Our student team flies in a lifting contest and needs an aircraft that carries a heavy steel load on limited power.
We want a radio-controlled, twin-propeller fixed-wing drone that our own workshop can build and repair.

1. Build three a year: a prototype, a contest aircraft and a spare. The workshop has a laser cutter, saws, a lathe, a small mill and filament printers. The choice of processes and suppliers is open.
2. Carry 4.8 kg of steel plates, stacked 150 x 100 mm and 41 mm high. They have two 6.6 mm holes 90 mm apart, on a line 35 mm from one long edge. They must go in from above without disturbing the battery or wiring, and must not shift.
3. Draw no more than 950 W from the battery for propulsion, and run at full power for at least 6 minutes.
4. Stall no faster than 12.5 m/s with the load. Balance both empty and loaded, without ballast.
5. Keep take-off mass under 13 kg.
6. Keep span under 2.2 m and length under 2.0 m. The tail must come off for transport.
7. Survive a 3 g landing with the full load on a hard, level strip.
8. Steer on the ground, and keep the propellers at least 150 mm above it when standing.
9. Fly in dry weather, within the pilot's sight. Both motors must stop if the radio signal is lost.
10. Let one person isolate both motors from outside, at least 400 mm behind the propellers.

# The design

**What the load asks of the airframe**

I budget 5.6 kg for the empty aircraft. Adding up the pieces gives about 6.6 kg with wiring, so I size the structure for 6.6 + 4.8 = 11.4 kg, or 112 N. In a 3 g landing the plates press down with 4.8 x 9.81 x 3 = 141 N. If the two main wheels take everything, each carries 168 N.

**1. Enough wing within the span**

With a lift coefficient of 1.5, a stall at 12.5 m/s needs 2 x 112 / (1.225 x 12.5² x 1.5) = 0.78 m². I choose a 530 mm chord and about 1.02 m², which brings the stall to about 11 m/s. The same area at the full 2.2 m span would raise the root bending moment by about a fifth.

The main spar is one aluminium tube, 25 x 0.8 mm, with no joint or hole at the root. Lift outside the pod bends it with about 17 N m per g. Its section modulus is 357 mm³, so 3 g gives 143 MPa against a yield of about 276 MPa. A 12 mm carbon tube behind it holds the ribs' angle.

Plywood ribs under polyester film beat a foam core here. They give hard points for motors and servos, leave room for leads, and can be patched singly. Moulds make no sense for three aircraft.

**2. Thrust from 950 W**

Each motor gets 475 W. At 1.2 N m and 3,200 rpm it delivers 402 W. A 736 mm propeller sweeps 0.425 m², so its ideal static thrust is (2 x 1.225 x 0.425 x 402²)^(1/3) = 55 N. I expect about 44 N. A 508 mm propeller would lose 22% at the same power.

The 100 rpm/V motors need twelve cells: eight give 29.6 V and only 2,960 rpm unloaded. At 44.4 V the current is 21.4 A, so a 4 Ah pack lasts 11 minutes, or 9 using 80% of it.

The propellers turn in opposite directions. Pins key each one, and the right one has a left-hand thread, so that its drag cannot undo the nut.

**3. Carrying motors ahead of the wing**

Each motor sits on a 14 x 12 mm carbon tube that leaves its socket 262 mm behind the motor's back face. At 3 g, about 0.6 kg at 285 mm gives 5.0 N m, or 41 MPa on 124 mm³. Strength is easy; stiffness is not. I estimate the first bending modes at 700 to 1,200 rpm. Bracing would add drag in the propeller's wash, so the throttle curve steps over 550 to 1,500 rpm instead.

The printed socket is an I-section glued to the spar and two 3 mm ribs.

**4. Load on the spar, battery in the nose**

The cargo shelf rests on the main spar. Plates go through the lid's opening, slide aft to a stop, and are held by a clamp and two M6 wing screws through their holes. Their centre is at station 100, or 19% of the chord. The empty balance point is estimated at 25%, so loading moves it to (0.25 x 6.6 + 0.19 x 4.8) / 11.4 = 22%. The battery lies across the nose to achieve this without ballast.

**5. Tail and main legs sharing one strong point**

Two 16 x 14 mm carbon booms stand 360 mm apart. A single central boom would take the tail's rolling loads in torsion and need its own fitting. These two enter the printed fittings that already join rear spar and main legs.

At 17 m/s the air pressure is 177 Pa. A fully loaded tailplane then puts about 17 N on each boom, about 840 mm behind the pod's rear former: 14.3 N m, or 86 MPa.

**6. Standing tall on three wheels**

A tail-wheel layout needs its main wheels ahead of the balance point, and a bump can tip it onto the propellers. I use a nose wheel and stand the aircraft 10 degrees nose up, so that it can fly off without rotating. The blades clear the ground by 184 mm.

The legs are 15 x 1.5 mm aluminium tube. With the rake, 168 N acts on a 66 mm lever about the fitting's mouth: 11.1 N m on 196 mm³, or 57 MPa. Spin-up drag of 0.8 x 168 = 134 N on 305 mm reverses that to 30 N m, or 153 MPa against a yield of about 276 MPa. A stay braces the nose leg fore and aft.

**7. Moving the surfaces and the nose wheel**

The bounds below put full air pressure at half the surface's chord.

| Axis | Needed | Servo, continuous |
|---|---|---|
| Aileron | 177 x 0.526 x 0.070 x 0.035 = 0.23 N m | 1 N m |
| Elevator | 177 x 0.816 x 0.069 x 0.0345 = 0.34 N m | 1 N m |
| Rudder | under 0.1 N m | 0.3 N m |
| Steering | 46 N side load x 3 mm trail = 0.14 N m, plus tyre scrub | 1 N m |

Arms and horns are equal, so each surface follows its servo one to one. The kingpin turns in two 688 bearings, held by a screwed retainer.

**8. Power that can be cut from behind**

Battery current passes a 30 A fuse and a removable plug on top of the pod, about 570 mm behind the propellers. Pulling it cuts both motors. The radio has its own pack, so the controls stay alive, and the receiver closes both throttles without a signal.

Supply leads run through the ribs to controllers tied on the motor tubes, in the wash. Tail leads wind round the right boom and part at couplers in two places.

**Making**

- Ribs, formers, trays and fins: laser-cut plywood, with tabs and windows.
- Control surfaces: laser-cut 3 mm cedar, slotted for hinges. Trailing edges: sawn cedar. Stringers: sawn spruce.
- Covering: 0.05 mm PET, cut flat and ironed on.
- Sockets, fittings, forks and cradles: printed PETG. Layers follow the legs and fork arms, because prints are weaker between layers.
- Legs, main spar, cross tube and stay: sawn aluminium tube.
- Collars, spacers, adapters and spinner nuts: turned aluminium. Motor mounts: milled.
- Pushrods: bent stainless spring wire. Power board: etched FR4, with its parts soldered on.
- Bought: motors, propellers, carbon tubes, wheels, bearings, servos, the other electronics and standard fasteners.

**Assembly and service**

1. Thread the pod's ribs, formers and trays together on the spars; bolt in the leg fittings.
2. Add sides, struts, stringers and sills; strap the packs to their trays while the belly is open; cover the pod and slide in the booms.
3. Thread on the wing ribs and motor sockets, fit edges and hinges, then cover.
4. Fit the fences, ailerons and servos.
5. Push in the bench-built legs and bolt them.
6. Bond the saddles and their metal sleeves to the booms, and bolt the finished tail on with four screws.
7. Fit motor tubes, motors, controllers and propellers.
8. Install board, radio and lid. The arming plug goes in last.

Two screws free the lid for loading and battery changes.

**Check against the brief**

1. Three a year with plain machines: met; no moulds.
2. Plates: met; 150 mm fits between ribs 156 mm apart, 100 mm drops through 111 mm of opening behind the battery and its leads, and the screws stop them shifting.
3. Power and duration: 9 minutes by calculation, to be tested. Controller limits of 2 x 475 = 950 W leave nothing for lead losses and metering error, so they must be lowered to suit a wattmeter at the battery.
4. Stall of 11 m/s and balance at 22 to 25%: calculated, to be tested. I estimate the neutral point at 34%.
5. Take-off mass: 11.4 kg estimated, to be weighed. My own empty budget is missed by about 1 kg, and must be corrected to the weighed mass.
6. Size: met; 1.94 m over the spar plugs and 1.73 m long. Four screws and the lead couplers free the tail.
7. A 3 g landing: the main legs have margin at the present track, at 153 of 276 MPa; the wider track, the nose leg and its stay are still to be worked out; the plywood frame and the printed and glued joints are to be tested.
8. Steering: provided, but missed for all but slow turns until the track is wider. The 184 mm clearance meets the need.
9. Signal loss: provided for; to be tested before each flight, as is the radio's range. Dry weather asks for no sealing.
10. Isolation: met, about 570 mm behind the propellers.

**Weak spots I accept**

- The motor arms resonate inside the barred speed band, so rotors need careful balancing. The modes must be measured before that band is fixed.
- The 9.5 inch pitch advances only 12.9 m/s at 3,200 rpm. Loaded climb relies on the motors speeding up in flight and must be proven. It stays open until I have worked out thrust and drag at climbing speed; if thrust falls short, the propellers need more pitch.
- The legs have no springs; shocks reach the frame.
- The printed nose socket works hard under a side load: I estimate 24 MPa, against 35 MPa along its layers, still to be tested.

One I don't accept: the balance point is about 460 mm high over a 360 mm track. It tips at roughly 0.27 g sideways, so taxi turns must be slow. A blade that strikes the strip can throw splinters at people, so before release the main wheels must stand wider apart. It tips about the line from nose wheel to main wheel, which half a g needs 0.5 x 460 = 230 mm from the balance point. With that point 340 mm behind the nose wheel and a 459 mm wheelbase, the track must be about 2 x 459 x tan(arcsin(230 / 340)) = 840 mm, which puts the legs under the wings. Alone, the rear spar would take 168 x 0.215 = 36 N m there, or 410 MPa on 88 mm³, nearly five times what the booms bear, and no former reaches out there to hold the legs. So a mount that leads into the main spar has to be designed, and the 3 g landing loads worked out again. The model still has the 360 mm track.

design.py (build123d, millimetres) builds the pieces and their assembly, and ends with product, the parts list, where each made piece names the folder of its shop programs. Its other words: bodies: what moves as one, the first standing still; joins: how the copies of a body hold; joints: a tree, each at 0 in the pose drawn; loops: pins that close a linkage; rolls: how it runs on the floor; cables: drawn only; order: each copy with the way it comes from, and how far; show: about six seconds of the product at work; along: threaded on before the wire is fixed; carries: the load of its use; yearly: how many are made in a year; spec: the ratings, loads, sizes and flows of such a product; drives: what moves each axis; tools: tool points with their payload; balances: it walks, flies, swims or balances. Part 1 of 4:

FILE: design.py
"""Twin-propeller heavy-lift model aircraft.

The airframe has its own frame: x to the left tip, y (station) aft from the wing's leading edge, z (height) up from it.
A section is a chain of corners (station, height, radius) that runs clockwise, with the inside on its right.
"""

import math
from collections import defaultdict, namedtuple
from functools import cache

from build123d import *


# Stock and fits
PLY, THIN_PLY = 3, 2
FILM = 0.05
MARGIN = 6  # by which a skin is turned round its frame's edge and ironed down
WING_LAP, TAIL_LAP, TAPE_W = 15, 45, 20  # degrees of the nose over which the skins overlap; the tape under seams and in corners
BOND = 0.1  # glue line under the film
UNDER = FILM + BOND
PLAY, PRINT_PLAY = 0.2, 0.3  # of tabs in slots and tubes in holes, laser-cut and printed
STRINGER = 5  # square spruce
CAP, BAR, WINDOW_R = 6, 5, 2  # rims, bars and corners of the trusses
M3_HOLE, M4_HOLE, M5_HOLE = 3.4, 4.5, 5.3
NUT_HOLE, NUT_BARREL = 4.3, 4  # of an M3 blind nut
NUT_WOOD, NUT_PAD = NUT_BARREL + 1, (11, 18)  # a pad makes up the wood, so that the barrel ends short of the mating face
DOWEL_D, DOWEL_L, DOWEL_BLOCK = 4, 8, 7.5  # and how far its block reaches round it
KEY_HOLE = 8  # in the film, over a screw's head
PLATE_T = 2  # aluminium plates that spread a screw's load on plywood, or keep a bearing in
WASHERS = {3: (9, 3.2, 0.8), 5: (10, 5.3, 1), 6: (12, 6.4, 1.6), 8: (24, 8.4, 2)}  # ISO 7089; M3 and M8 to ISO 7093
WAVE_WASHERS = {3: (7, 3.2, 0.5), 6: (12, 6.4, 0.5)}  # DIN 137, pressed flat

# Stance
PITCH = 10  # nose up on its wheels
MAIN_WHEEL_D, MAIN_TYRE_W, MAIN_RIM_D = 89, 30, 56  # 3.5 inch wheel
NOSE_WHEEL_D, NOSE_TYRE_W, NOSE_RIM_D = 70, 26, 34  # 2.75 inch wheel
MAIN_AXLE_H = -366
AXLE_LEAD = 12  # the main axles stand ahead of their legs
KINGPIN_LEAD, NOSE_AXLE_LEAD = 4, 3  # kingpin ahead of the leg, axle ahead of the kingpin: with the rake, 3 mm of trail

# Wing
CHORD, EDGE_H = 530, -10
WING_TOP = [(0, 0), (0, 12, 25), (22, 35, 90), (70, 55, 230), (160, 68, 450), (290, 55, 700), (410, 30, 700), (CHORD, EDGE_H + 3.5)]
WING_BOTTOM = [(CHORD, EDGE_H), (295, 17, 650), (195, 14, 650), (55, -10, 450), (0, -9, 8), (0, 0)]
POD_HALF = 205
KINK_X, FENCE_X = 850, 967
ROOT_X, TIP_X = POD_HALF + 3 * FILM, FENCE_X - BOND  # margins, side films and tapes lie between the frames
TIP_SCALE = 0.95  # in the last bay the leading edge sweeps back
MAIN_SPAR, MAIN_SPAR_D, MAIN_SPAR_WALL = (120, 36), 25, 0.8  # its plugged ends stand on the fences
REAR_SPAR, REAR_SPAR_D = (320, 29), 12
TUBE_D, BOOM_D, TUBE_WALL = 14, 16, 1  # motor tubes and booms, of carbon
RIB_XS = (ROOT_X, 298, 391, 610, KINK_X - THIN_PLY)
TOP_STRINGERS, BOTTOM_STRINGERS = (80, 200), (120,)  # stations
NOSE_STRINGER = (3, 1, 90)  # station, height, angle
EDGE_W, EDGE_LAND = 24, 14  # trailing edge: the ribs lie in its rebate, and the top skin on the tapered land behind them
TIP_MARGINS = (40, 480)  # the stations between which the skins are turned over the tip rib
FENCE_PEAK, FENCE_REAR = (182, 102), (545, 94)
POWER_RUN, SERVO_RUN = (55, 20), (195, 28)  # where the leads pass the ribs

# Control surfaces
SURFACE_T, HINGE_GAP = 3, 4
HINGE_W, HINGE_LEAF, HINGE_T, HINGE_R, KNUCKLE_D = 16, 14, 0.8, 4, 2.4  # pinned nylon hinge
SLOT_SAW_D, SLOT_T, SLOT_DEPTH, SLOT_RUN = 32, 1, 12.5, 4  # each leaf is glued into a sawn slot in the middle of the wood
PEG_D, PEG_HOLE, PEG_AT = 2, 2.2, 8  # and pegged through, this far from the pin
AILERON_X, AILERON_L, AILERON_W, AILERON_HINGE_PITCH = 701, 526, 70, 224
AILERON_HORN_X = 750
THROW, AILERON_SET = 25, 20
AILERON_SERVO_Y = -135  # its shaft, ahead of the trailing edge
HORN_BASE, HORN_TAB = (3, 30), (10, 24)
ROD_D, ROD_BEND_R, ROD_SPARE = 2, 4, 2.5  # the legs stand out beyond their keepers
KEEPER_T, KEEPER_W, KEEPER_L, KEEPER_JAW, KEEPER_MOUTH = 2, 4, 14, 4, 1.4
Servo = namedtuple("Servo", "length width height shaft flange sunk pitch rows screw arm")
STANDARD = Servo(40, 20, 37, 10, 54, 7.5, 48, (-5, 5), 2.9, 30)  # standard servo, holes 48 x 10
MICRO = Servo(23, 12, 24, 6, 32, 5, 28, (0,), 2.2, 18)  # micro servo, holes 28
FLANGE_T, ARM_T, ARM_FACE = 2.5, 2.5, 6.5  # the arm's outer face stands above the case
CRADLE_T, CRADLE_L, CRADLE_W, CRADLE_MID, CRADLE_SCREWS, POST_T = 2, 84, 56, -13, 72, 9
SEAT_L, SEAT_W = 94, 76  # plywood frame round the aileron servo

# Pod
LID = [(-164, 0), (-154, 50, 85), (-62, 128, 230), (50, 151, 380), (125, 146)]
LID_DEPTH, LID_HALF = 10, 208
LID_RIB_DEPTH, LID_FIX_X = 24, LID_HALF / 2
LID_PEG_D, LID_PEG_L, LID_PEG_TIP, LID_PEG_NOSE = 4, 10, 1, 4  # its taper finds the hole from 1.5 off
POD_EDGE_LAND = 10  # as on the wing
DECK = [(126, 136), (195, 130, 300), (400, 70, 400), (CHORD, EDGE_H)]  # aft of the lid
BELLY_H, BELLY_KNEE = -36, 330
BELLY = [(CHORD, -14), (BELLY_KNEE, BELLY_H, 600), (-138, BELLY_H, 24), (-150.5, -20, 24), (-154.2, -2)]
KEEL_END, KEEL_FROM = (527, -29), 295  # the sides run on straight where the belly rises
BELLY_LAND, BELLY_LAND_FROM = (8, 5), 285  # there the belly's skin ends on a strip inside each side: width, depth, station
FRONT_DIAGONAL, REAR_DIAGONAL = ((-40, -20), (30, 138)), ((215, 122), (306, -25))  # the bars that a landing compresses
STRUT_L, STRUT_FROM = 142, 8  # a spruce strut glued along such a bar keeps it from buckling
TOP_RAIL = (10, (306, 88), (410, 50))  # width and ends; it deepens a side's rim past the stringer's notch, where boom and main leg pull
BAY_HALF = 78  # between the two inner ribs
SIDE_X = POD_HALF - PLY
DECK_STRINGERS, BELLY_STRINGERS, LID_STRINGERS = (131, 345), (-95, 100, 270), (-128, -62, 25)
SILL_W, LID_PLATE = 18, (24, 11)
NOSE_FORMER, LEG_FORMER, BOOM_FORMER = (-123, -26, 34), (305, -26, 44), (415, -16, 48)  # station, bottom, top
FORMER_SHOULDER, TAB, TRAY_H = 10, 20, -22
BATTERY_TRAY, BATTERY_TABS = (-120, -22), (-104, -74)
SIDE_TRAY, SIDE_TABS = (-66, 34), (-45, 12)
# Steel plates, 150 x 100 and 41 high, are lowered onto the shelf's front through the lid's opening, and slid aft to the stop.
SHELF, SHELF_TABS, CARGO_BOLT = (-5, 160), (20, 80, 145), (45, 85)
CARGO, CARGO_S, STOP_W, WING_SCREW_L = (150, 100), 100, 8, 60
SHELF_H = MAIN_SPAR[1] + MAIN_SPAR_D / 2
STAY_PLATE_L, STAY_WEB_H, STAY_WEB_PITCH = 56, 20, 23
PANEL_S, PANEL_L, PANEL_X, PANEL_SCREWS = 268, 36, 34, 33
PANEL_FLANGE, PANEL_BODY = (41, 17, 2), 14

# Electrics
BATTERY, BATTERY_PAD = (62, 138, 66), (56, 8)  # across the nose, where it brings the centre of gravity to 25% of the chord
BATTERY_S = NOSE_FORMER[0] + PLY + BATTERY_PAD[1] + BATTERY[0] / 2
BATTERY_COUPLER, BATTERY_COUPLER_AT, BATTERY_LEADS_X = (20, 38, 10), (11, -33), -56  # EC5 plug and socket, mated
EC5_PITCH = 10
STRAP_W, STRAP_PITCH, STRAP_T = 16, 76, 1.5
RADIO_PACK, RADIO_PACK_X = (30, 85, 17), -170
XT30, XT30_PITCH, XT30_AT = (10.2, 20, 5.2), 5, (-142.5, -46)  # plug and socket, mated
RECEIVER, RECEIVER_X, PORTS, PIN_PITCH = (30, 47, 14), -115, 8, 2.54
RADIO_PLUG, RADIO_INLET = (10.2, 5.2, 14), (0, -10)  # XT30, which feeds the receiver's servo bus
SERVO_PLUG, SERVO_COUPLER = (2.5, 8, 14), (4, 25, 10.5)  # three pins at 2.54
BOARD, BOARD_HOLES, BOARD_LIFT = (88, 72, 1.2), (78, 62), 6
Connector = namedtuple("Connector", "width thickness body nose pitch pin")  # the female's nose goes into the male's shroud
XT60, XT90, SHROUD_WALL = Connector(15.6, 8.2, 9, 7, 7.2, 3.5), Connector(21, 10, 11, 10, 10.9, 4.5), 0.8
BOARD_LEADS, BOARD_LEAD_PITCH = {"J1": (-27, 16), "J2": (27, 16)}, 12  # battery and arming loop, soldered through the board
BOARD_SOCKETS = {"J3": (22, -16), "J4": (-22, -16)}  # left and right motor, alike in gender and polarity

# Propeller drives
MOTOR_X, MOTOR_S = 508, -248  # the motor's back
MOTOR_D, MOTOR_L, MOTOR_PCD, BELL_PCD, MOTOR_SHAFT_D = 87, 32, 36, 23, 15  # 4 x M4 on 36, 4 x M3 on 23
STATOR_TEETH, BELL_VENTS, MOTOR_BEARINGS = 36, 18, (4, 20)
MOUNT_W, MOUNT_T, MOUNT_R, BOSS_D, MOUNT_L, MOUNT_BOLT_Z, MOUNT_VENT_D = 56, 4, 5, 20, 28, -17, 10
SOCKET_D, SOCKET_W, SOCKET_NOSE, SOCKET_FLOOR, SOCKET_DOWEL_S, SOCKET_BOLT_S, CHIN_H = 20, 34, 14, 16, 56, 70, 4
SOCKET_FLANGE, SOCKET_WEB, SOCKET_KNEE_S = 4, 22, 76  # an I-section, glued to both ribs, carries the arm's moment to the spar
BOLT_BOSS_D, HEAD_SEAT, NUT_SEAT, NUT_POCKET = 10, 4, 2.5, (5.8, 3.5)  # upright cross bolts of motor tubes and booms
ADAPTER_D, ADAPTER_L, PILOT_D, PILOT_L, STUD_L, THREAD_D, THREAD_L = 32, 18, 10, 2, 11, 10, 14  # M10 x 1.25, tightened to 12 N m
THREAD_PITCH, RELIEF_D, RELIEF_W, COUNTERBORE, DRIVE_PIN, DRIVE_PIN_DEPTH = 1.25, 8.2, 2, (6, 13), (3, 10), 6
HUB_T, PROP_WASHER = 10, (28, 2.5)
SAFETY_WASHER = (16, 10.5, 1)  # serrated and sprung, it locks the nut
SPINNER_AF, SPINNER_HEX, SPINNER_L, SPINNER_TIP_R, SPINNER_TAP, SPINNER_DRILL = 20, 7, 26, 4, 14, (8.8, 17)
PROP_TURN = {"left": 6, "right": 5}
# radius, chord ahead of and behind the blade's axis, angle, thickness
BLADE = [
    (8, 13, 13, 0, 8),
    (28, 15, 15, 1, 9),
    (52, 15, 15, 8, 8.5),
    (78, 19, 24, 17, 8),
    (104, 24, 38, 19, 7),
    (132, 26, 45, 16, 6.5),
    (176, 25, 39, 12.5, 5.5),
    (233, 23, 32, 9.5, 4.5),
    (290, 20, 23, 7.5, 3.5),
    (332, 16, 18, 6.5, 2.6),
    (355, 7, 15, 6, 1.8),
    (368, -7, 13, 6, 1),
]
CONTROLLER, CONTROLLER_S, CONTROLLER_TIES, TIE_W, TIE_T = (22, 60, 10), -75, 36, 3.6, 1
MR30, MR30_PITCH, MR30_S, LEAD_TIE_S = (13.2, 22, 5.2), 3.5, -145, -182  # plug and socket of the phases, mated
BATTERY_LEAD_D, SUPPLY_D, PHASE_D, RADIO_D = 4, 3, 2.6, 2.6  # 12, 14, 16 and 16 AWG silicone wire
SIGNAL_D = 2.5  # servo lead: three twisted cores of 22 AWG
LEAD_EXIT = (-32, 56, 20, 18)  # opening beside the motor tube: across, station, width, length

# Undercarriage
LEG_D, LEG_WALL, LEG_X, NOSE_LEG_S = 15, 1.5, 180, -135
LEG_BACK, FITTING_W, FITTING_FLANGE = 12, 44, 4  # from a leg's axis to its former
MAIN_LEG_TOP, NOSE_LEG_TOP = 19, 24
SPIGOT_D, COLLAR_D, COLLAR_L, MAIN_COLLAR_H, NOSE_COLLAR_H = 20, 24, 14, -47, -67
FLANGE_PITCH, LEG_FLANGE_H, NOSE_FLANGE_HS, BACKING_PLATE = 32, -12, (-12, 20), (43, 12)  # pairs of bolts, a plate to each pair
LEG_FLANGE_BOLTS, NOSE_FLANGE_BOLTS = ([(end * FLANGE_PITCH / 2, h) for h in hs for end in (-1, 1)] for hs in ([LEG_FLANGE_H], NOSE_FLANGE_HS))
BOOM_ROOT, BOOM_SOCKET_END, BOOM_SOCKET_D, BOOM_BOLT_S = 330, 385, 23, 374
CROSS_D, CROSS_L, CROSS_H, CROSS_BACK, CLIP_L, CLIP_WALL, CLIP_PAD = 12, 410, -227, 14.5, 18, 2, 1.5
FORK_GAP, FORK_ARM, FORK_D, FORK_EYE_R, FORK_NECK = 32, 5, 36, 7, 24
FORK_TOP, FORK_SHOULDER, FORK_CROWN, FORK_BOLT_H, LEG_SUNK = -256, -288, -308, -264, 42
Bearing = namedtuple("Bearing", "bore outside width inner_face outer_face")
WHEEL_BEARING, KINGPIN_BEARING = Bearing(5, 11, 5, 6.9, 9.2), Bearing(8, 16, 5, 10.5, 13.6)  # 685 and 688
HUB_W, SPACER_D, SPACER_BORE, SPACER_FLANGE, NECK_L = 26, 7, 5.1, 12, 1  # a neck bears on the inner ring alone
SIDE_SPACER, INNER_SPACER = (FORK_GAP - HUB_W) / 2, HUB_W - 2 * WHEEL_BEARING.width
BLOCK, BLOCK_TOP, BLOCK_BOTTOM, BLOCK_BOLT_H, BLOCK_PLATE = (24, 30), -292, -384, -304, (50, 44, 7)
KINGPIN_L, KINGPIN_BORE, KINGPIN_SPACER, HEAD_SPACER, KINGPIN_KEY_D = 70, 8.1, 26, 2, 7.2  # M8
RETAINER, RETAINER_BORE, RETAINER_SCREWS = (47, 22), 14, 36  # screwed under the block, it bears on the lower outer ring alone
INSERT_D, INSERT_L, INSERT_HOLE = 4, 4, 5.5  # heat-set, M3
SLEEVE_D, SLEEVE_FLANGE = 14, (24, 2)  # takes the kingpin's preload through the crown; the washer under it is as wide
CROWN_T, CROWN, TILLER, TILLER_T = 14, (-16, 11), (114, 11), 5
CROWN_H = BLOCK_BOTTOM - PLATE_T - NECK_L - SLEEVE_FLANGE[1]
STEERING_SERVO_S = 35  # its shaft, behind the leg
LEG_TIE_H = -212  # holds the servo's lead
STAY_D, STAY_FROM_H, STAY_ANGLE, STAY_SOCKET_D, STAY_SUNK, STAY_LUG, STAY_BOLT = 8, -326, 42, 14, 12, 42, 18
FOOT, FOOT_SCREWS = (44, 40, 4), 30

# Tail; its stations and heights count from the tailplane's nose and underside
TAIL_S, TAIL_H, TAIL_HALF, TAIL_CHORD = 1161, 39, 408, 158
TAIL_FLOOR, TAIL_EDGE_W = FILM + THIN_PLY, 18  # the strip that holds the elevator's hinges
TAIL_TOP = [(0, 4), (0, 9, 4.5), (45, 15, 150), (TAIL_CHORD, TAIL_FLOOR + PLY + UNDER)]
TAIL_BOTTOM = [(TAIL_CHORD, 0), (0, 0, 3), (0, 4)]
TAIL_RIB_XS, TAIL_RIB, TAIL_RIB_TAB = (70, 196, 300, TAIL_HALF - THIN_PLY), (6, 136), (88, 108)
TAIL_SPAR, TAIL_RUN, TAIL_ENTRY_X, TAIL_EXIT_X = (45, 7.5), (76, 6), -150, 392
TAIL_SPAR_D, TAIL_SPAR_WALL, TAIL_SPAR_L = 8, 0.5, 2 * TAIL_HALF
ELEVATOR_W, ELEVATOR_HINGES, ELEVATOR_SERVO_S = 69, (-370, -200, -30, 30, 200, 370), 103
BOOM_END, BOOM_COUPLERS = 141, (770, 1020)  # the couplers' stations are the wing's
SADDLE_L, SADDLE_W, SADDLE_BOLTS = 18, 21, (24, 105)
CRUSH_SLEEVE_STEPS, CRUSH_SLEEVE_BORE = [(12, 2), (6, 18.8)], 3.2  # takes a tail screw's preload past saddle and boom
FIN_BOTTOM, FIN_TOP, FIN_NOSE, FIN_REAR, FIN_TABS = -4, 172, (2, 38), 142, (30, 122)
RUDDER_REAR, RUDDER_FOOT, RUDDER_KNEE, RUDDER_HINGES = 227, (160, 20), 92, (46, 146)
RUDDER_SERVO_S, RUDDER_HORN_H = 102, 96

SIDES = {"left": 1, "right": -1}
SIN, COS = math.sin(math.radians(PITCH)), math.cos(math.radians(PITCH))
DATUM_Z = MAIN_WHEEL_D / 2 + (REAR_SPAR[0] - AXLE_LEAD) * SIN - MAIN_AXLE_H * COS
KINGPIN_S = NOSE_LEG_S - KINGPIN_LEAD
NOSE_AXLE_H = (NOSE_WHEEL_D / 2 - DATUM_Z + (KINGPIN_S - NOSE_AXLE_LEAD) * SIN) / COS
LOW, HIGH = (Align.CENTER, Align.CENTER, Align.MIN), (Align.CENTER, Align.CENTER, Align.MAX)
CUT = Mode.SUBTRACT


# Sections and sketches


def inset(corners, depth):
    """The chain that runs depth inside this one."""
    points = [Vector(*c[:2]) for c in corners]
    ways = [(b - a).normalized() for a, b in zip(points, points[1:])]
    moved = []
    for corner, point, a, b in zip(corners, points, ways[:1] + ways, ways + ways[-1:]):
        at = point + Vector(a.Y + b.Y, -a.X - b.X) * (depth / (1 + a.dot(b)))
        moved.append((at.X, at.Y, *(r + depth * math.copysign(1, a.cross(b).Z) for r in corner[2:])))
    return moved


def at_tip(corners, x=TIP_X):
    """Scaled about its rear end, so that one section of trailing edge fits all along."""
    scale, rear = 1 - (1 - TIP_SCALE) * (x - KINK_X) / (TIP_X - KINK_X), max(corners)[1]
    return [(CHORD + (s - CHORD) * scale, rear + (h - rear) * scale, *r) for s, h, *r in corners]


def lapped(bottom, top, angle):
    """The lower skin runs on round the nose, under the upper one."""
    _, (s, h, radius), onward = inset(top, FILM)[:3]
    back, rise = radius * math.tan(math.radians(angle) / 2), math.radians(90 - angle)
    h += back - radius * math.tan(math.radians(90 - heading((s, h), onward)) / 2)
    return [*bottom[:-2], (s, *bottom[-2][1:]), (s, h, radius), (s + (back + 0.2) * math.cos(rise), h + (back + 0.2) * math.sin(rise))]


def contour(corners):
    points = [Vector(*c[:2]) for c in corners]
    with BuildLine() as line:
        last = points[0]
        for corner, before, point, after in zip(corners[1:], points, points[1:], points[2:]):
            a, b = (point - before).normalized(), (after - point).normalized()
            back = sum(corner[2:]) * math.tan(math.radians(a.get_angle(b)) / 2)
            Line(last, point - a * back)
            last = point + b * back
            if back:
                TangentArc(point - a * back, last, tangent=a)
        Line(last, points[-1])
    return line.wire()


def area(*chains):
    """What the chains enclose, each joined to the next by a straight line."""
    with BuildSketch() as sketch:
        with BuildLine():
            for chain, following in zip(chains, chains[1:] + chains[:1]):
                add(contour(chain))
                if math.dist(chain[-1][:2], following[0][:2]) > 1e-6:
                    Line(chain[-1][:2], following[0][:2])
        make_face()
    return sketch.sketch


def heading(a, b):
    return math.degrees(math.atan2(b[1] - a[1], b[0] - a[0]))


def under(corners, station, depth):
    """Station, height and angle of the spot that lies depth inside a chain."""
    wire, low, high = contour(inset(corners, depth)), 0, 1
    if (wire @ 0).X > (wire @ 1).X:
        low, high = 1, 0
    for _ in range(30):
        middle = (low + high) / 2
        low, high = (middle, high) if (wire @ middle).X < station else (low, middle)
    slope = (wire % low).Y / (wire % low).X
    return station, (wire @ low).Y, math.degrees(math.atan(slope)) + (0 if corners[0][0] < corners[-1][0] else 180)


def stringer_spots(corners, stations):
    return [under(corners, station, UNDER + STRINGER / 2) for station in stations]


def spot(station, height, angle=0):
    return Location((station, height), angle)


def span(x0, x1, y0, y1, radius=0):
    """A rectangle by its edges."""
    with BuildSketch() as sketch:
        with Locations(((x0 + x1) / 2, (y0 + y1) / 2)):
            RectangleRounded(abs(x1 - x0), abs(y1 - y0), radius) if radius else Rectangle(abs(x1 - x0), abs(y1 - y0))
    return sketch.sketch


def notches(spots, width=STRINGER, floor=STRINGER / 2):
    """Seats that open outward, with their floors below the spots."""
    with BuildSketch() as sketch:
        with Locations(*(spot(*s) for s in spots)):
            add(span(-(width + PLAY) / 2, (width + PLAY) / 2, -floor, 2 * STRINGER))
    return sketch.sketch


def slots(centres, length, width):
    with BuildSketch() as sketch:
        with Locations(*centres):
            Rectangle(length + PLAY, width + PLAY)
    return sketch.sketch


def discs(centres, diameter):
    with BuildSketch() as sketch:
        with Locations(*centres):
            Circle(diameter / 2)
    return sketch.sketch


def windows(outline, rim, bars, pads=()):
    """The openings of a truss. bars: (width, node, node, ...); pads: (x, y, radius) that stay solid."""
    with BuildSketch() as inside:
        add(Face(outline.face().outer_wire().offset_2d(-rim)))
        for width, *nodes in bars:
            for a, b in zip(nodes, nodes[1:]):
                with Locations(spot((a[0] + b[0]) / 2, (a[1] + b[1]) / 2, heading(a, b))):
                    SlotCenterToCenter(math.dist(a, b), width, mode=CUT)
        for x, y, radius in pads:
            add(discs([(x, y)], 2 * radius), mode=CUT)
    with BuildSketch() as rounded:
        for face in inside.faces():
            if face.area / face.outer_wire().length > 1.5 * WINDOW_R:
                add(Face(face.outer_wire().offset_2d(-WINDOW_R).offset_2d(WINDOW_R)))
    return rounded.sketch


def post(station, width):
    return width, (station, -100), (station, 200)


def stringer_pads(spots):
    return [(s, h, STRINGER / 2 + CAP) for s, h, _ in spots]


def film_section(corners):
    return area(corners, inset(corners, FILM)[::-1])


def edge_spot(bottom):
    """On the flat underside, at the trailing edge."""
    return spot(*bottom[0], heading(bottom[1], bottom[0]))


def on_edge(bottom, *points):
    return [tuple((edge_spot(bottom) * Pos(*point)).position)[:2] for point in points]


def edge_height(top, bottom, aft):
    """Of the top chain's last straight above the underside, so far aft of the trailing edge."""
    a, b = ((edge_spot(bottom).inverse() * Pos(*corner[:2])).position for corner in top[-2:])
    return b.Y + (aft - b.X) * (b.Y - a.Y) / (b.X - a.X)


def edge_section(top, bottom, land):
    """A rebate for the ribs, and behind it a land that tapers with the top skin."""
    rear, step = (round(edge_height(inset(top, UNDER), bottom, aft) - UNDER, 2) for aft in (0, -land))
    return [(-EDGE_W, 0), (0, 0), (0, rear), (-land, step), (-land, PLY), (-EDGE_W, PLY)]


def edge_seat(bottom, land):
    """What a rib leaves free for that strip."""
    with BuildSketch() as sketch:
        with Locations(edge_spot(bottom)):
            add(span(-EDGE_W - PLAY / 2, 5, -5, UNDER + PLY))
            add(span(-land - PLAY / 2, 5, -5, EDGE_W))
    return sketch.sketch


def turned_up(bottom):
    """The lower skin's margin runs up the back of the trailing edge."""
    return [*on_edge(bottom, (UNDER, PLY), (UNDER, 0)), *bottom[1:]]


def turned_under(top, bottom):
    """The upper skin's margin runs down over that, and forward under the lower skin."""
    aft = UNDER + FILM
    return [*top[:-1], *on_edge(bottom, (aft, edge_height(top, bottom, aft)), (aft, -FILM), (-MARGIN, -FILM))]


def side_margin(corners, x, first, last):
    """The part of a skin that is turned in over an end rib, from x outward and between two stations."""
    with BuildPart() as part:
        with BuildSketch(Plane.YZ.offset(x)):
            add(area(inset(corners, FILM / 2), inset(corners, MARGIN)[::-1]))
            add(span(first, last, -200, 200), mode=Mode.INTERSECT)
            add(spar_holes(), mode=CUT)
        extrude(amount=FILM)
    return part.part


def corner_tape(corners, wall):
    """Folded along its middle. One half is ironed onto a wall of that outline at x = 0; the skin laps onto the other, which runs toward +x."""
    skin = inset(corners, UNDER - FILM)
    with BuildPart() as part:
        with BuildSketch(Plane.YZ):
            add(area(inset(corners, -TAPE_W / 2), inset(skin, FILM / 2)[::-1]))
            add(wall, mode=Mode.INTERSECT)
        extrude(amount=FILM)
        with BuildSketch(Plane.YZ):
            add(film_section(skin))
        extrude(amount=TAPE_W / 2)
    return part.part


def edge_strip(section, length):
    with BuildPart() as part:
        with BuildSketch(Plane.YZ):
            Polygon(*section, align=None)
        extrude(amount=length / 2, both=True)
    return part.part


def spar_holes():
    with BuildSketch() as sketch:
        add(discs([MAIN_SPAR], MAIN_SPAR_D + PLAY))
        add(discs([REAR_SPAR], REAR_SPAR_D + PLAY))
    return sketch.sketch


def tube(diameter, wall, length, holes=()):
    """Along z from 0. holes: (z, axis) of M3 cross bolts, and the diameter of one that is wider."""
    with BuildPart() as part:
        with BuildSketch():
            Circle(diameter / 2)
            Circle(diameter / 2 - wall, mode=CUT)
        extrude(amount=length)
        for z, axis, *wider in holes:
            with Locations((0, 0, z)):
                Cylinder(max([M3_HOLE, *wider]) / 2, 2 * diameter, rotation=(0, 90, 0) if axis == "X" else (90, 0, 0), mode=CUT)
    return part.part


def stringer(length):
    with BuildPart() as part:
        with BuildSketch(Plane.YZ):
            Rectangle(STRINGER, STRINGER)
        extrude(amount=length / 2, both=True)
    return part.part


def socket_bore(diameter, depth, play=PRINT_PLAY):
    """A tube's seat with its lead-in, from z = 0 down."""
    radius = (diameter + play) / 2
    with BuildPart() as part:
        with BuildSketch(Plane.XZ):
            Polygon((0, 0), (0, -depth), (radius, -depth), (radius, -0.6), (radius + 0.6, 0), align=None)
        revolve(axis=Axis.Z)
    return part.part


def bolt_boss(tube_d):
    """Round an upright cross bolt, about the tube's axis."""
    with BuildPart() as part:
        with Locations((0, 0, tube_d / 2 + HEAD_SEAT)):
            Cylinder(BOLT_BOSS_D / 2, HEAD_SEAT + tube_d + NUT_SEAT + NUT_POCKET[1], align=HIGH)
    return part.part


def bolt_room(tube_d):
    """Its hole, and the pocket that holds its nut, so that the bolt is undone from above alone."""
    with BuildPart() as part:
        Cylinder(M3_HOLE / 2, tube_d + 2 * HEAD_SEAT)
        with BuildSketch(Plane.XY.offset(-tube_d / 2 - NUT_SEAT)):
            RegularPolygon(NUT_POCKET[0] / 2, 6, major_radius=False)
        extrude(amount=-NUT_POCKET[1])
    return part.part


def hinge_seats(mouths, thickness=SURFACE_T):
    """Slots and peg holes in a sheet that lies on z = 0. mouths: x, y on its edge, and the angle that turns +y into the wood."""
    with BuildPart() as part:
        with BuildSketch(Plane.XY.offset((SURFACE_T - SLOT_T) / 2)):
            with Locations(*(spot(*mouth) * Pos(0, SLOT_DEPTH - SLOT_SAW_D / 2) for mouth in mouths)):
                SlotCenterToCenter(SLOT_RUN, SLOT_SAW_D)
        extrude(amount=SLOT_T)
        with Locations(*(spot(*mouth) * Pos(0, PEG_AT - HINGE_GAP / 2) for mouth in mouths)):
            Cylinder(PEG_HOLE / 2, thickness, align=LOW)
    return part.part


def circle_of(diameter):
    """Four bolts on that pitch circle."""
    return [tuple(at.position)[:2] for at in PolarLocations(diameter / 2, 4, 45)]


def facing(point, way):
    """A place whose z points that way."""
    return Plane(point, z_dir=way).location


# Wing

WING_SPOTS = [NOSE_STRINGER, *stringer_spots(WING_TOP, TOP_STRINGERS), *stringer_spots(WING_BOTTOM, BOTTOM_STRINGERS)]
EDGE_ANGLE = heading(WING_BOTTOM[1], WING_BOTTOM[0])
EDGE = Pos(0, CHORD, EDGE_H) * Rot(EDGE_ANGLE, 0, 0)  # on the flat underside, at the trailing edge
SEAT_X = AILERON_HORN_X - (ARM_FACE - THIN_PLY / 2) + CRADLE_MID
SEAT_Y = AILERON_SERVO_Y - STANDARD.length / 2 + STANDARD.shaft
AILERON_HINGES = [AILERON_X + k * AILERON_HINGE_PITCH for k in (-1, 0, 1)]
SPAR_L = 2 * (FENCE_X + THIN_PLY)
# Bars of the ribs' trusses
RIB_BARS = [post(MAIN_SPAR[0], 10), post(REAR_SPAR[0], 22), (BAR, (120, -5), (200, 66), (262, 10), (320, 52)), post(0, 40), post(CHORD, 170)]


def rib_section(top, bottom, spots, seat=False, bars=()):
    outline = area(inset(top, UNDER), inset(bottom, UNDER))
    pads = [(*MAIN_SPAR, MAIN_SPAR_D / 2 + CAP), *stringer_pads(spots)]
    with BuildSketch() as sketch:
        add(outline)
        add(windows(outline & span(-10, 470, -50, 100), CAP, [*RIB_BARS, *bars], pads), mode=CUT)
        add(spar_holes(), mode=CUT)
        if spots:
            add(notches(spots), mode=CUT)
        add(edge_seat(WING_BOTTOM, EDGE_LAND), mode=CUT)
        if seat:
            with Locations(edge_spot(WING_BOTTOM)):
                add(span(SEAT_Y - (SEAT_L + PLAY) / 2, SEAT_Y + (SEAT_L + PLAY) / 2, -5, UNDER + PLY), mode=CUT)
    return sketch.sketch


@cache
def make_main_spar():
    return tube(MAIN_SPAR_D, MAIN_SPAR_WALL, SPAR_L)


@cache
def make_rear_spar():
    return tube(REAR_SPAR_D, TUBE_WALL, SPAR_L)


@cache
def make_wing_rib():
    with BuildPart() as part:
        extrude(rib_section(WING_TOP, WING_BOTTOM, WING_SPOTS), THIN_PLY)
    return part.part


@cache
def make_motor_rib():
    """Solid from the dowel to the spar, where the socket's flanges are glued to it."""
    dowel = (SOCKET_DOWEL_S, MAIN_SPAR[1])
    with BuildPart() as part:
        with BuildSketch():
            add(rib_section(WING_TOP, WING_BOTTOM, WING_SPOTS, bars=[(MAIN_SPAR_D + CAP, dowel, MAIN_SPAR)]))
            add(discs([dowel], DOWEL_D + PLAY), mode=CUT)
        extrude(amount=PLY)
    return part.part


@cache
def make_servo_rib():
    with BuildPart() as part:
        extrude(rib_section(WING_TOP, WING_BOTTOM, WING_SPOTS, seat=True, bars=[post(385, 130)]), THIN_PLY)
    return part.part


@cache
def make_tip_rib():
    with BuildPart() as part:
        extrude(rib_section(at_tip(WING_TOP), at_tip(WING_BOTTOM), []), THIN_PLY)
    return part.part


@cache
def make_kink_rib():
    """It doubles the last rib, and bears the tip's film."""
    top, bottom = (at_tip(chain, KINK_X + THIN_PLY) for chain in (WING_TOP, WING_BOTTOM))
    with BuildPart() as part:
        extrude(rib_section(top, bottom, [(NOSE_STRINGER[0] + 0.7, *NOSE_STRINGER[1:])]), THIN_PLY)
    return part.part


@cache
def make_wing_stringer():
    return stringer(KINK_X - ROOT_X)


TIP_SWEEP = heading((KINK_X, 0), (TIP_X, CHORD * (1 - TIP_SCALE)))
TIP_EDGE_L = (TIP_X - THIN_PLY - KINK_X) / math.cos(math.radians(TIP_SWEEP))


@cache
def make_tip_edge():
    mitre = STRINGER / 2 * math.tan(math.radians(TIP_SWEEP))
    with BuildPart() as part:
        with BuildSketch():
            Polygon(
                (-mitre, -STRINGER / 2), (TIP_EDGE_L - mitre, -STRINGER / 2), (TIP_EDGE_L + mitre, STRINGER / 2), (mitre, STRINGER / 2), align=None
            )
        extrude(amount=STRINGER / 2, both=True)
    return part.part


TRAILING_EDGE_X, TRAILING_EDGE_L = (ROOT_X + TIP_X) / 2, TIP_X - ROOT_X
TRAILING_EDGE_SECTION = edge_section(WING_TOP, WING_BOTTOM, EDGE_LAND)
TRAILING_EDGE_SLOTS = [(x - TRAILING_EDGE_X, 0, 180) for x in AILERON_HINGES]


@cache
def make_trailing_edge():
    with BuildPart() as part:
        add(edge_strip(TRAILING_EDGE_SECTION, TRAILING_EDGE_L))
        add(hinge_seats(TRAILING_EDGE_SLOTS, 2 * PLY), mode=CUT)
    return part.part


@cache
def make_right_trailing_edge():
    return other_hand(make_trailing_edge(), 0)


@cache
def make_servo_seat():
    with BuildPart() as part:
        with BuildSketch():
            Rectangle(SEAT_W, SEAT_L)
            RectangleRounded(CRADLE_W - 4, 61, WINDOW_R, mode=CUT)
            with GridLocations(0, CRADLE_SCREWS, 1, 2):
                Circle(NUT_HOLE / 2, mode=CUT)
        extrude(amount=PLY)
    return part.part


def nut_pad(plate_t):
    with BuildPart() as part:
        with BuildSketch():
            RectangleRounded(*NUT_PAD, 1)
            Circle(NUT_HOLE / 2, mode=CUT)
        extrude(amount=NUT_WOOD - plate_t)
    return part.part


@cache
def make_nut_pad():
    return nut_pad(PLY)


@cache
def make_thick_nut_pad():
    return nut_pad(THIN_PLY)


def wing_skins(x):
    """The chains of the top and the bottom skin at x, margins and all."""
    top, bottom = (at_tip(chain, max(x, KINK_X)) for chain in (WING_TOP, WING_BOTTOM))
    return {"top": turned_under(top, bottom), "bottom": turned_up(lapped(bottom, top, WING_LAP))}


def wing_outline(x):
    return at_tip(WING_BOTTOM, max(x, KINK_X))[:-1] + at_tip(WING_TOP, max(x, KINK_X))[1:]


PANEL_SPAN, TIP_SPAN = KINK_X - ROOT_X, TIP_X + FILM - KINK_X


def hinge_notches(x0):
    """Out of the rear margins of a film that begins at x0."""
    with BuildPart() as part:
        for x in AILERON_HINGES:
            with BuildSketch(Plane.YZ.offset(x - x0)):
                with Locations(edge_spot(WING_BOTTOM)):
                    add(span(0, EDGE_W, -MARGIN, MARGIN))
                    add(span(-EDGE_W, 0, -MARGIN, 0))
            extrude(amount=HINGE_W / 2 + 1, both=True)
    return part.part


def top_film(skin):
    x, radius = MOTOR_X - ROOT_X, SOCKET_D / 2 + 0.5
    across, station, width, length = LEAD_EXIT
    with BuildPart() as part:
        with BuildSketch(Plane.YZ):
            add(film_section(skin))
        extrude(amount=PANEL_SPAN)
        with BuildSketch(Plane.XZ.offset(5)):
            with Locations((x, MAIN_SPAR[1] - 30)):
                SlotCenterToCenter(60, 2 * radius, rotation=90)
        extrude(amount=-MAIN_SPAR[0], mode=CUT)
        with BuildSketch():
            with Locations((x + across, station)):
                RectangleRounded(width, length, 5)
            add(discs([(x, SOCKET_BOLT_S)], KEY_HOLE))
        extrude(amount=100, mode=CUT)
        add(hinge_notches(ROOT_X), mode=CUT)
    return part.part


def bottom_film(skin):
    with BuildPart() as part:
        with BuildSketch(Plane.YZ):
            add(film_section(skin))
        extrude(amount=PANEL_SPAN)
        with BuildSketch(Plane(EDGE)):
            with Locations((SEAT_X - ROOT_X, SEAT_Y)):
                RectangleRounded(CRADLE_W + 1, CRADLE_L + 1, 3)
        extrude(amount=2, both=True, mode=CUT)
        with Locations((MOTOR_X - ROOT_X, 0, CHIN_H - 0.5)):
            Box(SOCKET_D + 1, SOCKET_D, SOCKET_D, align=LOW, mode=CUT)
        add(hinge_notches(ROOT_X), mode=CUT)
    return part.part


@cache
def make_left_top_film():
    return top_film(wing_skins(ROOT_X)["top"])


@cache
def make_left_bottom_film():
    return bottom_film(wing_skins(ROOT_X)["bottom"])


def lofted_film(*sections):
    """sections: x and the chain there."""
    with BuildPart() as part:
        for x, chain in sections:
            with BuildSketch(Plane.YZ.offset(x)):
                add(film_section(chain))
        loft(ruled=True)
    return part.part


def tip_film(face, corners):
    """Its outer margin is turned over the tip rib, where the fence shuts it in."""
    with BuildPart() as part:
        add(lofted_film(*((x, wing_skins(KINK_X + x)[face]) for x in (0, TIP_SPAN))))
        add(side_margin(at_tip(corners), TIP_SPAN - FILM, *TIP_MARGINS))
        add(hinge_notches(KINK_X), mode=CUT)
    return part.part


@cache
def make_left_tip_top_film():
    return tip_film("top", WING_TOP)


@cache
def make_left_tip_bottom_film():
    return tip_film("bottom", WING_BOTTOM)


@cache
def make_left_seam_tape():
    """Round the doubled rib; the films of panel and tip are both ironed onto it."""
    return lofted_film(*((x, inset(wing_outline(KINK_X + x), UNDER - FILM)) for x in (-TAPE_W / 2, 0, TAPE_W / 2)))


@cache
def make_left_root_tape():
    """Round the root rib, in the corner between wing and pod."""
    return corner_tape(wing_outline(ROOT_X), area(SEAT, DECK, SIDE_BELLY))


def other_hand(piece, length):
    with BuildPart() as part:
        mirror(piece, about=Plane.YZ.offset(length / 2))
    return part.part


@cache
def make_right_top_film():
    return other_hand(make_left_top_film(), PANEL_SPAN)


@cache
def make_right_bottom_film():
    return other_hand(make_left_bottom_film(), PANEL_SPAN)


@cache
def make_right_tip_top_film():
    return other_hand(make_left_tip_top_film(), TIP_SPAN)


@cache
def make_right_tip_bottom_film():
    return other_hand(make_left_tip_bottom_film(), TIP_SPAN)


@cache
def make_right_seam_tape():
    return other_hand(make_left_seam_tape(), 0)


@cache
def make_right_root_tape():
    return other_hand(make_left_root_tape(), 0)


def fence_outline():
    return area([*at_tip(WING_TOP)[:3], FENCE_PEAK, FENCE_REAR], [*at_tip(WING_BOTTOM)[:-1], at_tip(WING_TOP)[0]])


@cache
def make_fence():
    # A truss under the film
    bars = [post(MAIN_SPAR[0], 10), post(REAR_SPAR[0], 8), (BAR, (120, 36), FENCE_PEAK, (250, 15), (320, 96), (425, 3), FENCE_REAR)]
    with BuildPart() as part:
        with BuildSketch():
            add(fence_outline())
            add(windows(fence_outline(), CAP + 1, bars, [(*MAIN_SPAR, 20), (*REAR_SPAR, 14)]), mode=CUT)
            add(spar_holes(), mode=CUT)
        extrude(amount=THIN_PLY)
    return part.part


@cache
def make_fence_outer_film():
    with BuildPart() as part:
        with BuildSketch():
            add(fence_outline())
            add(discs([MAIN_SPAR], MAIN_SPAR_D + PLAY), mode=CUT)
        extrude(amount=FILM)
    return part.part


@cache
def make_fence_inner_film():
    """Its lower edge laps onto the top skin's margin."""
    with BuildPart() as part:
        with BuildSketch():
            add(fence_outline())
            add(area(inset(at_tip(WING_TOP), MARGIN), [(CHORD, -50), (0, -50)]), mode=CUT)
            add(spar_holes(), mode=CUT)
            add(span(0, 85, -50, 100), mode=CUT)
        extrude(amount=FILM)
    return part.part


# Control surfaces and their linkages. The hinge lies along x, the surface runs toward +y, and arms and horns point to -z.


def horn_slot(x):
    return slots([(x, sum(HORN_TAB) / 2)], THIN_PLY, HORN_TAB[1] - HORN_TAB[0])


AILERON_SLOTS = [(x - AILERON_X, HINGE_GAP / 2, 0) for x in AILERON_HINGES]
ELEVATOR_SLOTS = [(x, HINGE_GAP / 2, 0) for x in ELEVATOR_HINGES]


def surface(length, width, horn_x, mouths):
    with BuildPart() as part:
        with BuildSketch() as sketch:
            add(span(-length / 2, length / 2, HINGE_GAP / 2, HINGE_GAP / 2 + width))
            fillet(sketch.vertices(), 1.5)
            add(horn_slot(horn_x), mode=CUT)
        extrude(amount=SURFACE_T)
        add(hinge_seats(mouths), mode=CUT)
    return part.part


@cache
def make_aileron():
    return surface(AILERON_L, AILERON_W, AILERON_HORN_X - AILERON_X, AILERON_SLOTS)


@cache
def make_elevator():
    return surface(2 * TAIL_HALF, ELEVATOR_W, 0, ELEVATOR_SLOTS)


def horn(reach):
    face = -SURFACE_T / 2
    with BuildPart() as part:
        with BuildSketch():
            Polygon((HORN_BASE[0], face), (-3.5, -reach + 1), (2.8, -reach - 2.3), (HORN_BASE[1], face - 2.5), (HORN_BASE[1], face), align=None)
            add(span(*HORN_TAB, face, face + SURFACE_T))
            add(discs([(0, -reach)], 8))
            add(discs([(0, -reach)], ROD_D + PLAY), mode=CUT)
        extrude(amount=THIN_PLY / 2, both=True)
    return part.part


@cache
def make_horn():
    return horn(STANDARD.arm)


@cache
def make_rudder_horn():
    return horn(MICRO.arm)


def hinge_leaf(side, root):
    with BuildSketch() as sketch:
        add(span(-HINGE_W / 2, HINGE_W / 2, side * root, side * HINGE_LEAF))
        fillet(sketch.vertices().filter_by(lambda corner: abs(corner.Y) > PEG_AT), HINGE_R)
        add(discs([(0, side * PEG_AT)], PEG_HOLE), mode=CUT)
    return sketch.sketch


@cache
def make_hinge_fixed_leaf():
    with BuildPart() as part:
        extrude(hinge_leaf(-1, 0), HINGE_T / 2, both=True)
        Cylinder(KNUCKLE_D / 2, HINGE_W, rotation=(0, 90, 0))
        Box(HINGE_W / 2 + 0.1, KNUCKLE_D + 0.6, KNUCKLE_D + 0.6, mode=CUT)
        Cylinder(0.5, HINGE_W, rotation=(0, 90, 0))
    return part.part


@cache
def make_hinge_moving_leaf():
    with BuildPart() as part:
        with BuildSketch():
            add(hinge_leaf(1, KNUCKLE_D / 2 + 0.3))
            add(span(-HINGE_W / 4, HINGE_W / 4, 0, KNUCKLE_D))
        extrude(amount=HINGE_T / 2, both=True)
        Cylinder(KNUCKLE_D / 2, HINGE_W / 2, rotation=(0, 90, 0))
        Cylinder(0.53, HINGE_W, rotation=(0, 90, 0), mode=CUT)
    return part.part


@cache
def make_hinge_peg():
    with BuildPart() as part:
        Cylinder(PEG_D / 2, SURFACE_T)
    return part.part


def servo_holes(servo):
    """About the middle of the case: along it and across it."""
    return [(end * servo.pitch / 2, row) for end in (-1, 1) for row in servo.rows]


def servo_case(servo):
    """The shaft points along +x from the top of the case, and the case reaches toward -y."""
    middle = servo.shaft - servo.length / 2
    with BuildPart() as part:
        with BuildSketch(Plane.YZ):
            with Locations((middle, 0)):
                RectangleRounded(servo.length, servo.width, 1.5)
        extrude(amount=-servo.height)
        with BuildSketch(Plane.YZ.offset(-servo.sunk)):
            with Locations((middle, 0)):
                RectangleRounded(servo.flange, servo.width - 1, 1.5)
                add(discs(servo_holes(servo), servo.screw + 0.2), mode=CUT)
        extrude(amount=-FLANGE_T)
        with BuildSketch(Plane.YZ):
            Circle(servo.width / 3)
        extrude(amount=1.5)
        Cylinder(servo.width * 0.15 + 0.03, 16, rotation=(0, 90, 0), mode=CUT)
    return part.part


def servo_output(servo):
    with BuildPart() as part:
        with BuildSketch(Plane.YZ.offset(-7.95)):
            Circle(servo.width * 0.15)
        extrude(amount=12)
        with BuildSketch(Plane.YZ.offset(1.55)):
            Circle(servo.width / 4 + 0.5)
        extrude(amount=ARM_FACE - 1.55)
        with BuildSketch(Plane.YZ.offset(ARM_FACE)):
            Polygon((-servo.width / 5 - 1, 0), (-2.8, -servo.arm), (2.8, -servo.arm), (servo.width / 5 + 1, 0), align=None)
            add(discs([(0, -servo.arm)], 5.6))
            add(discs([(0, -servo.arm), (0, 5 - servo.arm)], ROD_D + 0.1), mode=CUT)
        extrude(amount=-ARM_T)
    return part.part


@cache
def make_servo_case():
    return servo_case(STANDARD)


@cache
def make_servo_arm():
    return servo_output(STANDARD)


@cache
def make_rudder_servo_case():
    return servo_case(MICRO)


@cache
def make_rudder_servo_arm():
    return servo_output(MICRO)


def servo_posts(servo):
    """Under the flanges of a servo that lies along y with its middle at the origin and the top of its case at x = 0."""
    with BuildPart() as part:
        with BuildSketch(Plane.YZ.offset(-servo.sunk - FLANGE_T)):
            for end in (-1, 1):
                add(span(
                    end * (servo.length + PLAY) / 2, end * (servo.pitch / 2 + 1.7 * servo.screw), -(servo.width + PLAY) / 2 - 1, servo.width / 2
                ))
            add(discs(servo_holes(servo), round(0.85 * servo.screw, 1)), mode=CUT)
        extrude(amount=-POST_T)
    return part.part


@cache
def make_servo_cradle():
    with BuildPart() as part:
        with BuildSketch(Plane.XY.offset(-(STANDARD.width + PLAY) / 2)):
            with Locations((CRADLE_MID, 0)):
                RectangleRounded(CRADLE_W, CRADLE_L, 3)
                add(discs([(0, end * CRADLE_SCREWS / 2) for end in (-1, 1)], M3_HOLE), mode=CUT)
            with Locations((ARM_FACE - ARM_T / 2, 0)):
                SlotOverall(52, 5, rotation=90, mode=CUT)
        extrude(amount=-CRADLE_T)
        add(servo_posts(STANDARD))
    return part.part


RUDDER_CRADLE = (-MICRO.height - 1, 1, -18, 18)


@cache
def make_rudder_cradle():
    with BuildPart() as part:
        with BuildSketch(Plane.XY.offset(-(MICRO.width + PLAY) / 2)):
            add(span(*RUDDER_CRADLE, radius=2))
        extrude(amount=-CRADLE_T)
        add(servo_posts(MICRO))
    return part.part


def hung(servo):
    """How far a servo's shaft lies from the face that its cradle is fixed to."""
    return CRADLE_T + (servo.width + PLAY) / 2


# Each servo's shaft in its hinge's frame; arm and horn are equal and parallel, so the rod is as long as this.
AILERON_SHAFT = (AILERON_SERVO_Y - HINGE_GAP / 2, hung(STANDARD) - CRADLE_T - PLY / 2)
ELEVATOR_SHAFT = (ELEVATOR_SERVO_S - TAIL_CHORD - HINGE_GAP / 2, -PLY / 2 - THIN_PLY - hung(STANDARD))

RUDDER_SHAFT = (RUDDER_SERVO_S - FIN_REAR - HINGE_GAP / 2, -PLY / 2 - hung(MICRO))
STEERING_SHAFT = (-STEERING_SERVO_S - KINGPIN_LEAD, 0)


def keeper_reach(grip):
    """From a pushrod's shank to its keeper's plate."""
    return ROD_BEND_R + PLAY + grip + PLAY


def rod_leg(grip):
    return keeper_reach(grip) + KEEPER_T + ROD_SPARE


def pushrod(shaft, grip=ARM_T):
    """It runs along y, and both ends are bent toward -x."""
    half, leg = math.hypot(*shaft) / 2, rod_leg(grip)
    with BuildPart() as part:
        with BuildLine():
            FilletPolyline((-leg, -half), (0, -half), (0, half), (-leg, half), radius=ROD_BEND_R)
        with BuildSketch(Plane((-leg, -half, 0), z_dir=(1, 0, 0))):
            Circle(ROD_D / 2)
        sweep()
    return part.part


@cache
def make_aileron_rod():
    return pushrod(AILERON_SHAFT)


@cache
def make_elevator_rod():
    return pushrod(ELEVATOR_SHAFT)


@cache
def make_rudder_rod():
    return pushrod(RUDDER_SHAFT)


@cache
def make_steering_rod():
    return pushrod(STEERING_SHAFT, TILLER_T)


def keeper(grip):
    """About the rod's corner. Its plate slips over the leg behind the arm, and its jaws snap over the shank."""
    back, half = -keeper_reach(grip), KEEPER_W / 2
    with BuildPart() as part:
        with BuildSketch(Plane.YZ.offset(back)):
            add(span(0, KEEPER_L, -half, half))
            Circle(half + 0.5)
            Circle(ROD_D / 2 + 0.05, mode=CUT)
        extrude(amount=-KEEPER_T)
        with BuildSketch(Plane.XZ.offset(-KEEPER_L)):
            add(span(back, ROD_D, -half, half))
            Circle(ROD_D / 2, mode=CUT)
            add(span(back + 2, ROD_D, -KEEPER_MOUTH / 2, KEEPER_MOUTH / 2), mode=CUT)
            Polygon((0, 0), (ROD_D, -0.6 * ROD_D), (ROD_D, 0.6 * ROD_D), align=None, mode=CUT)
        extrude(amount=KEEPER_JAW)
    return part.part


@cache
def make_keeper():
    return keeper(ARM_T)


@cache
def make_tiller_keeper():
    return keeper(TILLER_T)


# Pod

SEAT = inset(LID, LID_DEPTH)  # the edge that the lid rests on
POD_SPOTS = [*stringer_spots(DECK, DECK_STRINGERS), *stringer_spots(BELLY, BELLY_STRINGERS)]
LID_SPOTS = stringer_spots(LID, LID_STRINGERS)
PANEL_SPOT = under(DECK, PANEL_S, UNDER)
POD_EDGE_ANGLE = heading(BELLY[1], BELLY[0])
FORMERS = (NOSE_FORMER, LEG_FORMER, BOOM_FORMER)
SIDE_BAY = (BAY_HALF + THIN_PLY, SIDE_X)
TRAY_X, TRAY_S = sum(SIDE_BAY) / 2, sum(SIDE_TRAY) / 2


def sill_spot(end, inward):
    middle = Vector(*end[:2]) + (Vector(*inward[:2]) - Vector(*end[:2])).normalized() * SILL_W / 2
    return middle.X, middle.Y, heading(*sorted((end, inward)))


SILL_SPOTS = [sill_spot(SEAT[0], SEAT[1]), sill_spot(SEAT[-1], SEAT[-2])]
STAY_FROM = (NOSE_LEG_S + BLOCK[1] / 2, STAY_FROM_H)
STAY_REACH = (BELLY_H + UNDER - FOOT[2] - STAY_FROM_H) / math.sin(math.radians(STAY_ANGLE))  # to the foot's plate
FOOT_S = STAY_FROM[0] + STAY_REACH * math.cos(math.radians(STAY_ANGLE))
POD_BARS = [  # posts at the formers, the spar and both ends; a rail for the trays; diagonals
    *(post(s + PLY / 2, 16) for s, _, _ in FORMERS),
    post(MAIN_SPAR[0], 10),
    post(-160, 70),
    post(CHORD, 110),
    (14, (-130, TRAY_H + 1), (62, TRAY_H + 1)),
    (CAP + 1, (-121, 65), *FRONT_DIAGONAL, MAIN_SPAR, *REAR_DIAGONAL),
    (CAP, REAR_SPAR, (416, 55)),
]
NOSE_WINDOWS, LEG_WINDOWS, BOOM_WINDOWS = [(34, 68), (90, 137), (145, 192)], [(5, 68), (90, 150)], [(5, 68), (90, 160)]


def pod_section(belly, bars=(), pads=()):
    outline = area(SEAT, inset(DECK, UNDER), inset(belly, UNDER))
    pads = [(*MAIN_SPAR, MAIN_SPAR_D / 2 + 8), (*REAR_SPAR, REAR_SPAR_D / 2 + 9), *stringer_pads(POD_SPOTS), *pads]
    with BuildSketch() as sketch:
        add(outline)
        add(windows(outline, CAP + 3, [*POD_BARS, *bars], pads), mode=CUT)
        add(spar_holes(), mode=CUT)
        add(notches(POD_SPOTS), mode=CUT)
        add(notches(SILL_SPOTS[1:], SILL_W, PLY), mode=CUT)
        with Locations(spot(*SILL_SPOTS[0])):
            add(span(-SILL_W, (SILL_W + PLAY) / 2, -PLY - BOND, 5), mode=CUT)
        add(slots([(s, TRAY_H + THIN_PLY / 2) for s in SIDE_TABS], TAB, THIN_PLY), mode=CUT)
    return sketch.sketch


SIDE_BELLY = [KEEL_END, *BELLY[1:]]


@cache
def make_pod_side():
    with BuildPart() as part:
        with BuildSketch():
            add(pod_section(SIDE_BELLY, [TOP_RAIL, (CAP + 2, (416, -24), (480, -17))]))  # a second rail lies behind the belly's land
            for s, low, high in FORMERS:
                add(slots([(s + PLY / 2, (low + high) / 2)], PLY, high - low - 2 * FORMER_SHOULDER), mode=CUT)
        extrude(amount=PLY)
    return part.part


STAY_WEBS = [FOOT_S + end * STAY_WEB_PITCH / 2 for end in (-1, 1)]


@cache
def make_pod_rib():
    # A rail for the shelf; a seat for the stay's plate, and struts from there to the spar and the rail
    bars = [
        (16, (SHELF[0] - 5, SHELF_H), (258, SHELF_H)),
        (14, (FOOT_S - 34, -29), (FOOT_S + 34, -29)),
        (CAP + 2, MAIN_SPAR, (FOOT_S, -25), (258, SHELF_H)),
    ]
    with BuildPart() as part:
        with BuildSketch():
            add(pod_section(BELLY, bars, [(FOOT_S, -18, 24)]))
            for s, low, high in FORMERS:
                add(slots([(s + PLY / 2, (low + high) / 2)], PLY, high - low), mode=CUT)
            add(slots([(s, TRAY_H + PLY / 2) for s in BATTERY_TABS], TAB, PLY), mode=CUT)
            add(slots([(s, SHELF_H + PLY / 2) for s in SHELF_TABS], TAB, PLY), mode=CUT)
            add(notches([PANEL_SPOT], PANEL_L, PLY), mode=CUT)
            add(notches([(FOOT_S, BELLY_H + UNDER, 180)], STAY_PLATE_L, PLY), mode=CUT)
            add(notches([(s, BELLY_H + UNDER, 180) for s in STAY_WEBS], PLY, PLY + STAY_WEB_H), mode=CUT)
            add(edge_seat(BELLY, POD_EDGE_LAND), mode=CUT)
        extrude(amount=THIN_PLY)
    return part.part


@cache
def make_pod_strut():
    return stringer(STRUT_L)


@cache
def make_belly_land():
    width, depth = BELLY_LAND
    with BuildPart() as part:
        with BuildSketch():
            add(area(inset(BELLY, UNDER), inset(BELLY, UNDER + depth)[::-1]))
            add(span(BELLY_LAND_FROM, CHORD - EDGE_W - 1, 2 * BELLY_H, 0), mode=Mode.INTERSECT)
        extrude(amount=width)
    return part.part


def former(size, openings, holes, hole_d):
    """Across the pod, in x and height. openings: from and to, on each side."""
    _, low, high = size
    with BuildPart() as part:
        with BuildSketch():
            add(span(-SIDE_X, SIDE_X, low, high))
            add(span(-POD_HALF, POD_HALF, low + FORMER_SHOULDER, high - FORMER_SHOULDER))
            for x0, x1 in openings:
                for side in (1, -1):
                    add(span(side * x0, side * x1, low + 11, high - 11, 12), mode=CUT)
            add(discs(holes, hole_d), mode=CUT)
        extrude(amount=PLY)
    return part.part


@cache
def make_nose_former():
    return former(NOSE_FORMER, NOSE_WINDOWS, NOSE_FLANGE_BOLTS, M3_HOLE)


@cache
def make_leg_former():
    return former(LEG_FORMER, LEG_WINDOWS, [(side * LEG_X + x, h) for side in (1, -1) for x, h in LEG_FLANGE_BOLTS], M3_HOLE)


@cache
def make_boom_former():
    return former(BOOM_FORMER, BOOM_WINDOWS, [(side * LEG_X, REAR_SPAR[1]) for side in (1, -1)], BOOM_D + PLAY)


def tray(half, ends, tabs, left=THIN_PLY):
    with BuildSketch() as sketch:
        add(span(-half, half, *ends))
        for station in tabs:
            add(span(-half - THIN_PLY, half + left, station - TAB / 2, station + TAB / 2))
    return sketch.sketch


def strap_slots(width):
    return slots([(side * (width + STRAP_T) / 2, 0) for side in (1, -1)], STRAP_T + 1, STRAP_W + 1)


BATTERY_STRAPS = [(end * STRAP_PITCH / 2, BATTERY_S) for end in (-1, 1)]


@cache
def make_battery_tray():
    with BuildPart() as part:
        with BuildSketch():
            add(tray(BAY_HALF, BATTERY_TRAY, BATTERY_TABS))
            with Locations(*(spot(*at, 90) for at in BATTERY_STRAPS)):
                add(strap_slots(BATTERY[0]), mode=CUT)
            with Locations((0, BATTERY_S)):
                RectangleRounded(44, 36, 8, mode=CUT)
        extrude(amount=PLY)
    return part.part


@cache
def make_battery_pad():
    """On the nose former, in x and height. The pack bears on it, clear of the backing plates and the screws' heads."""
    with BuildPart() as part:
        with BuildSketch():
            add(span(-BATTERY_PAD[0] / 2, BATTERY_PAD[0] / 2, TRAY_H + PLY, NOSE_FORMER[2]))
            add(slots([(0, h) for h in NOSE_FLANGE_HS], *(size + 2 for size in BACKING_PLATE)), mode=CUT)
        extrude(amount=BATTERY_PAD[1])
    return part.part


@cache
def make_board_tray():
    with BuildPart() as part:
        with BuildSketch():
            add(tray(TRAY_X - SIDE_BAY[0], SIDE_TRAY, SIDE_TABS))
            with Locations((0, TRAY_S)):
                RectangleRounded(60, 70, 10, mode=CUT)
                with GridLocations(*BOARD_HOLES, 2, 2):
                    Circle(NUT_HOLE / 2, mode=CUT)
        extrude(amount=THIN_PLY)
    return part.part


@cache
def make_radio_tray():
    with BuildPart() as part:
        with BuildSketch():
            add(tray(TRAY_X - SIDE_BAY[0], SIDE_TRAY, SIDE_TABS))
            with Locations((RADIO_PACK_X + TRAY_X, TRAY_S)):
                add(strap_slots(RADIO_PACK[0]), mode=CUT)
        extrude(amount=THIN_PLY)
    return part.part


CARGO_BOLTS = [(side * CARGO_BOLT[0], CARGO_BOLT[1]) for side in (1, -1)]
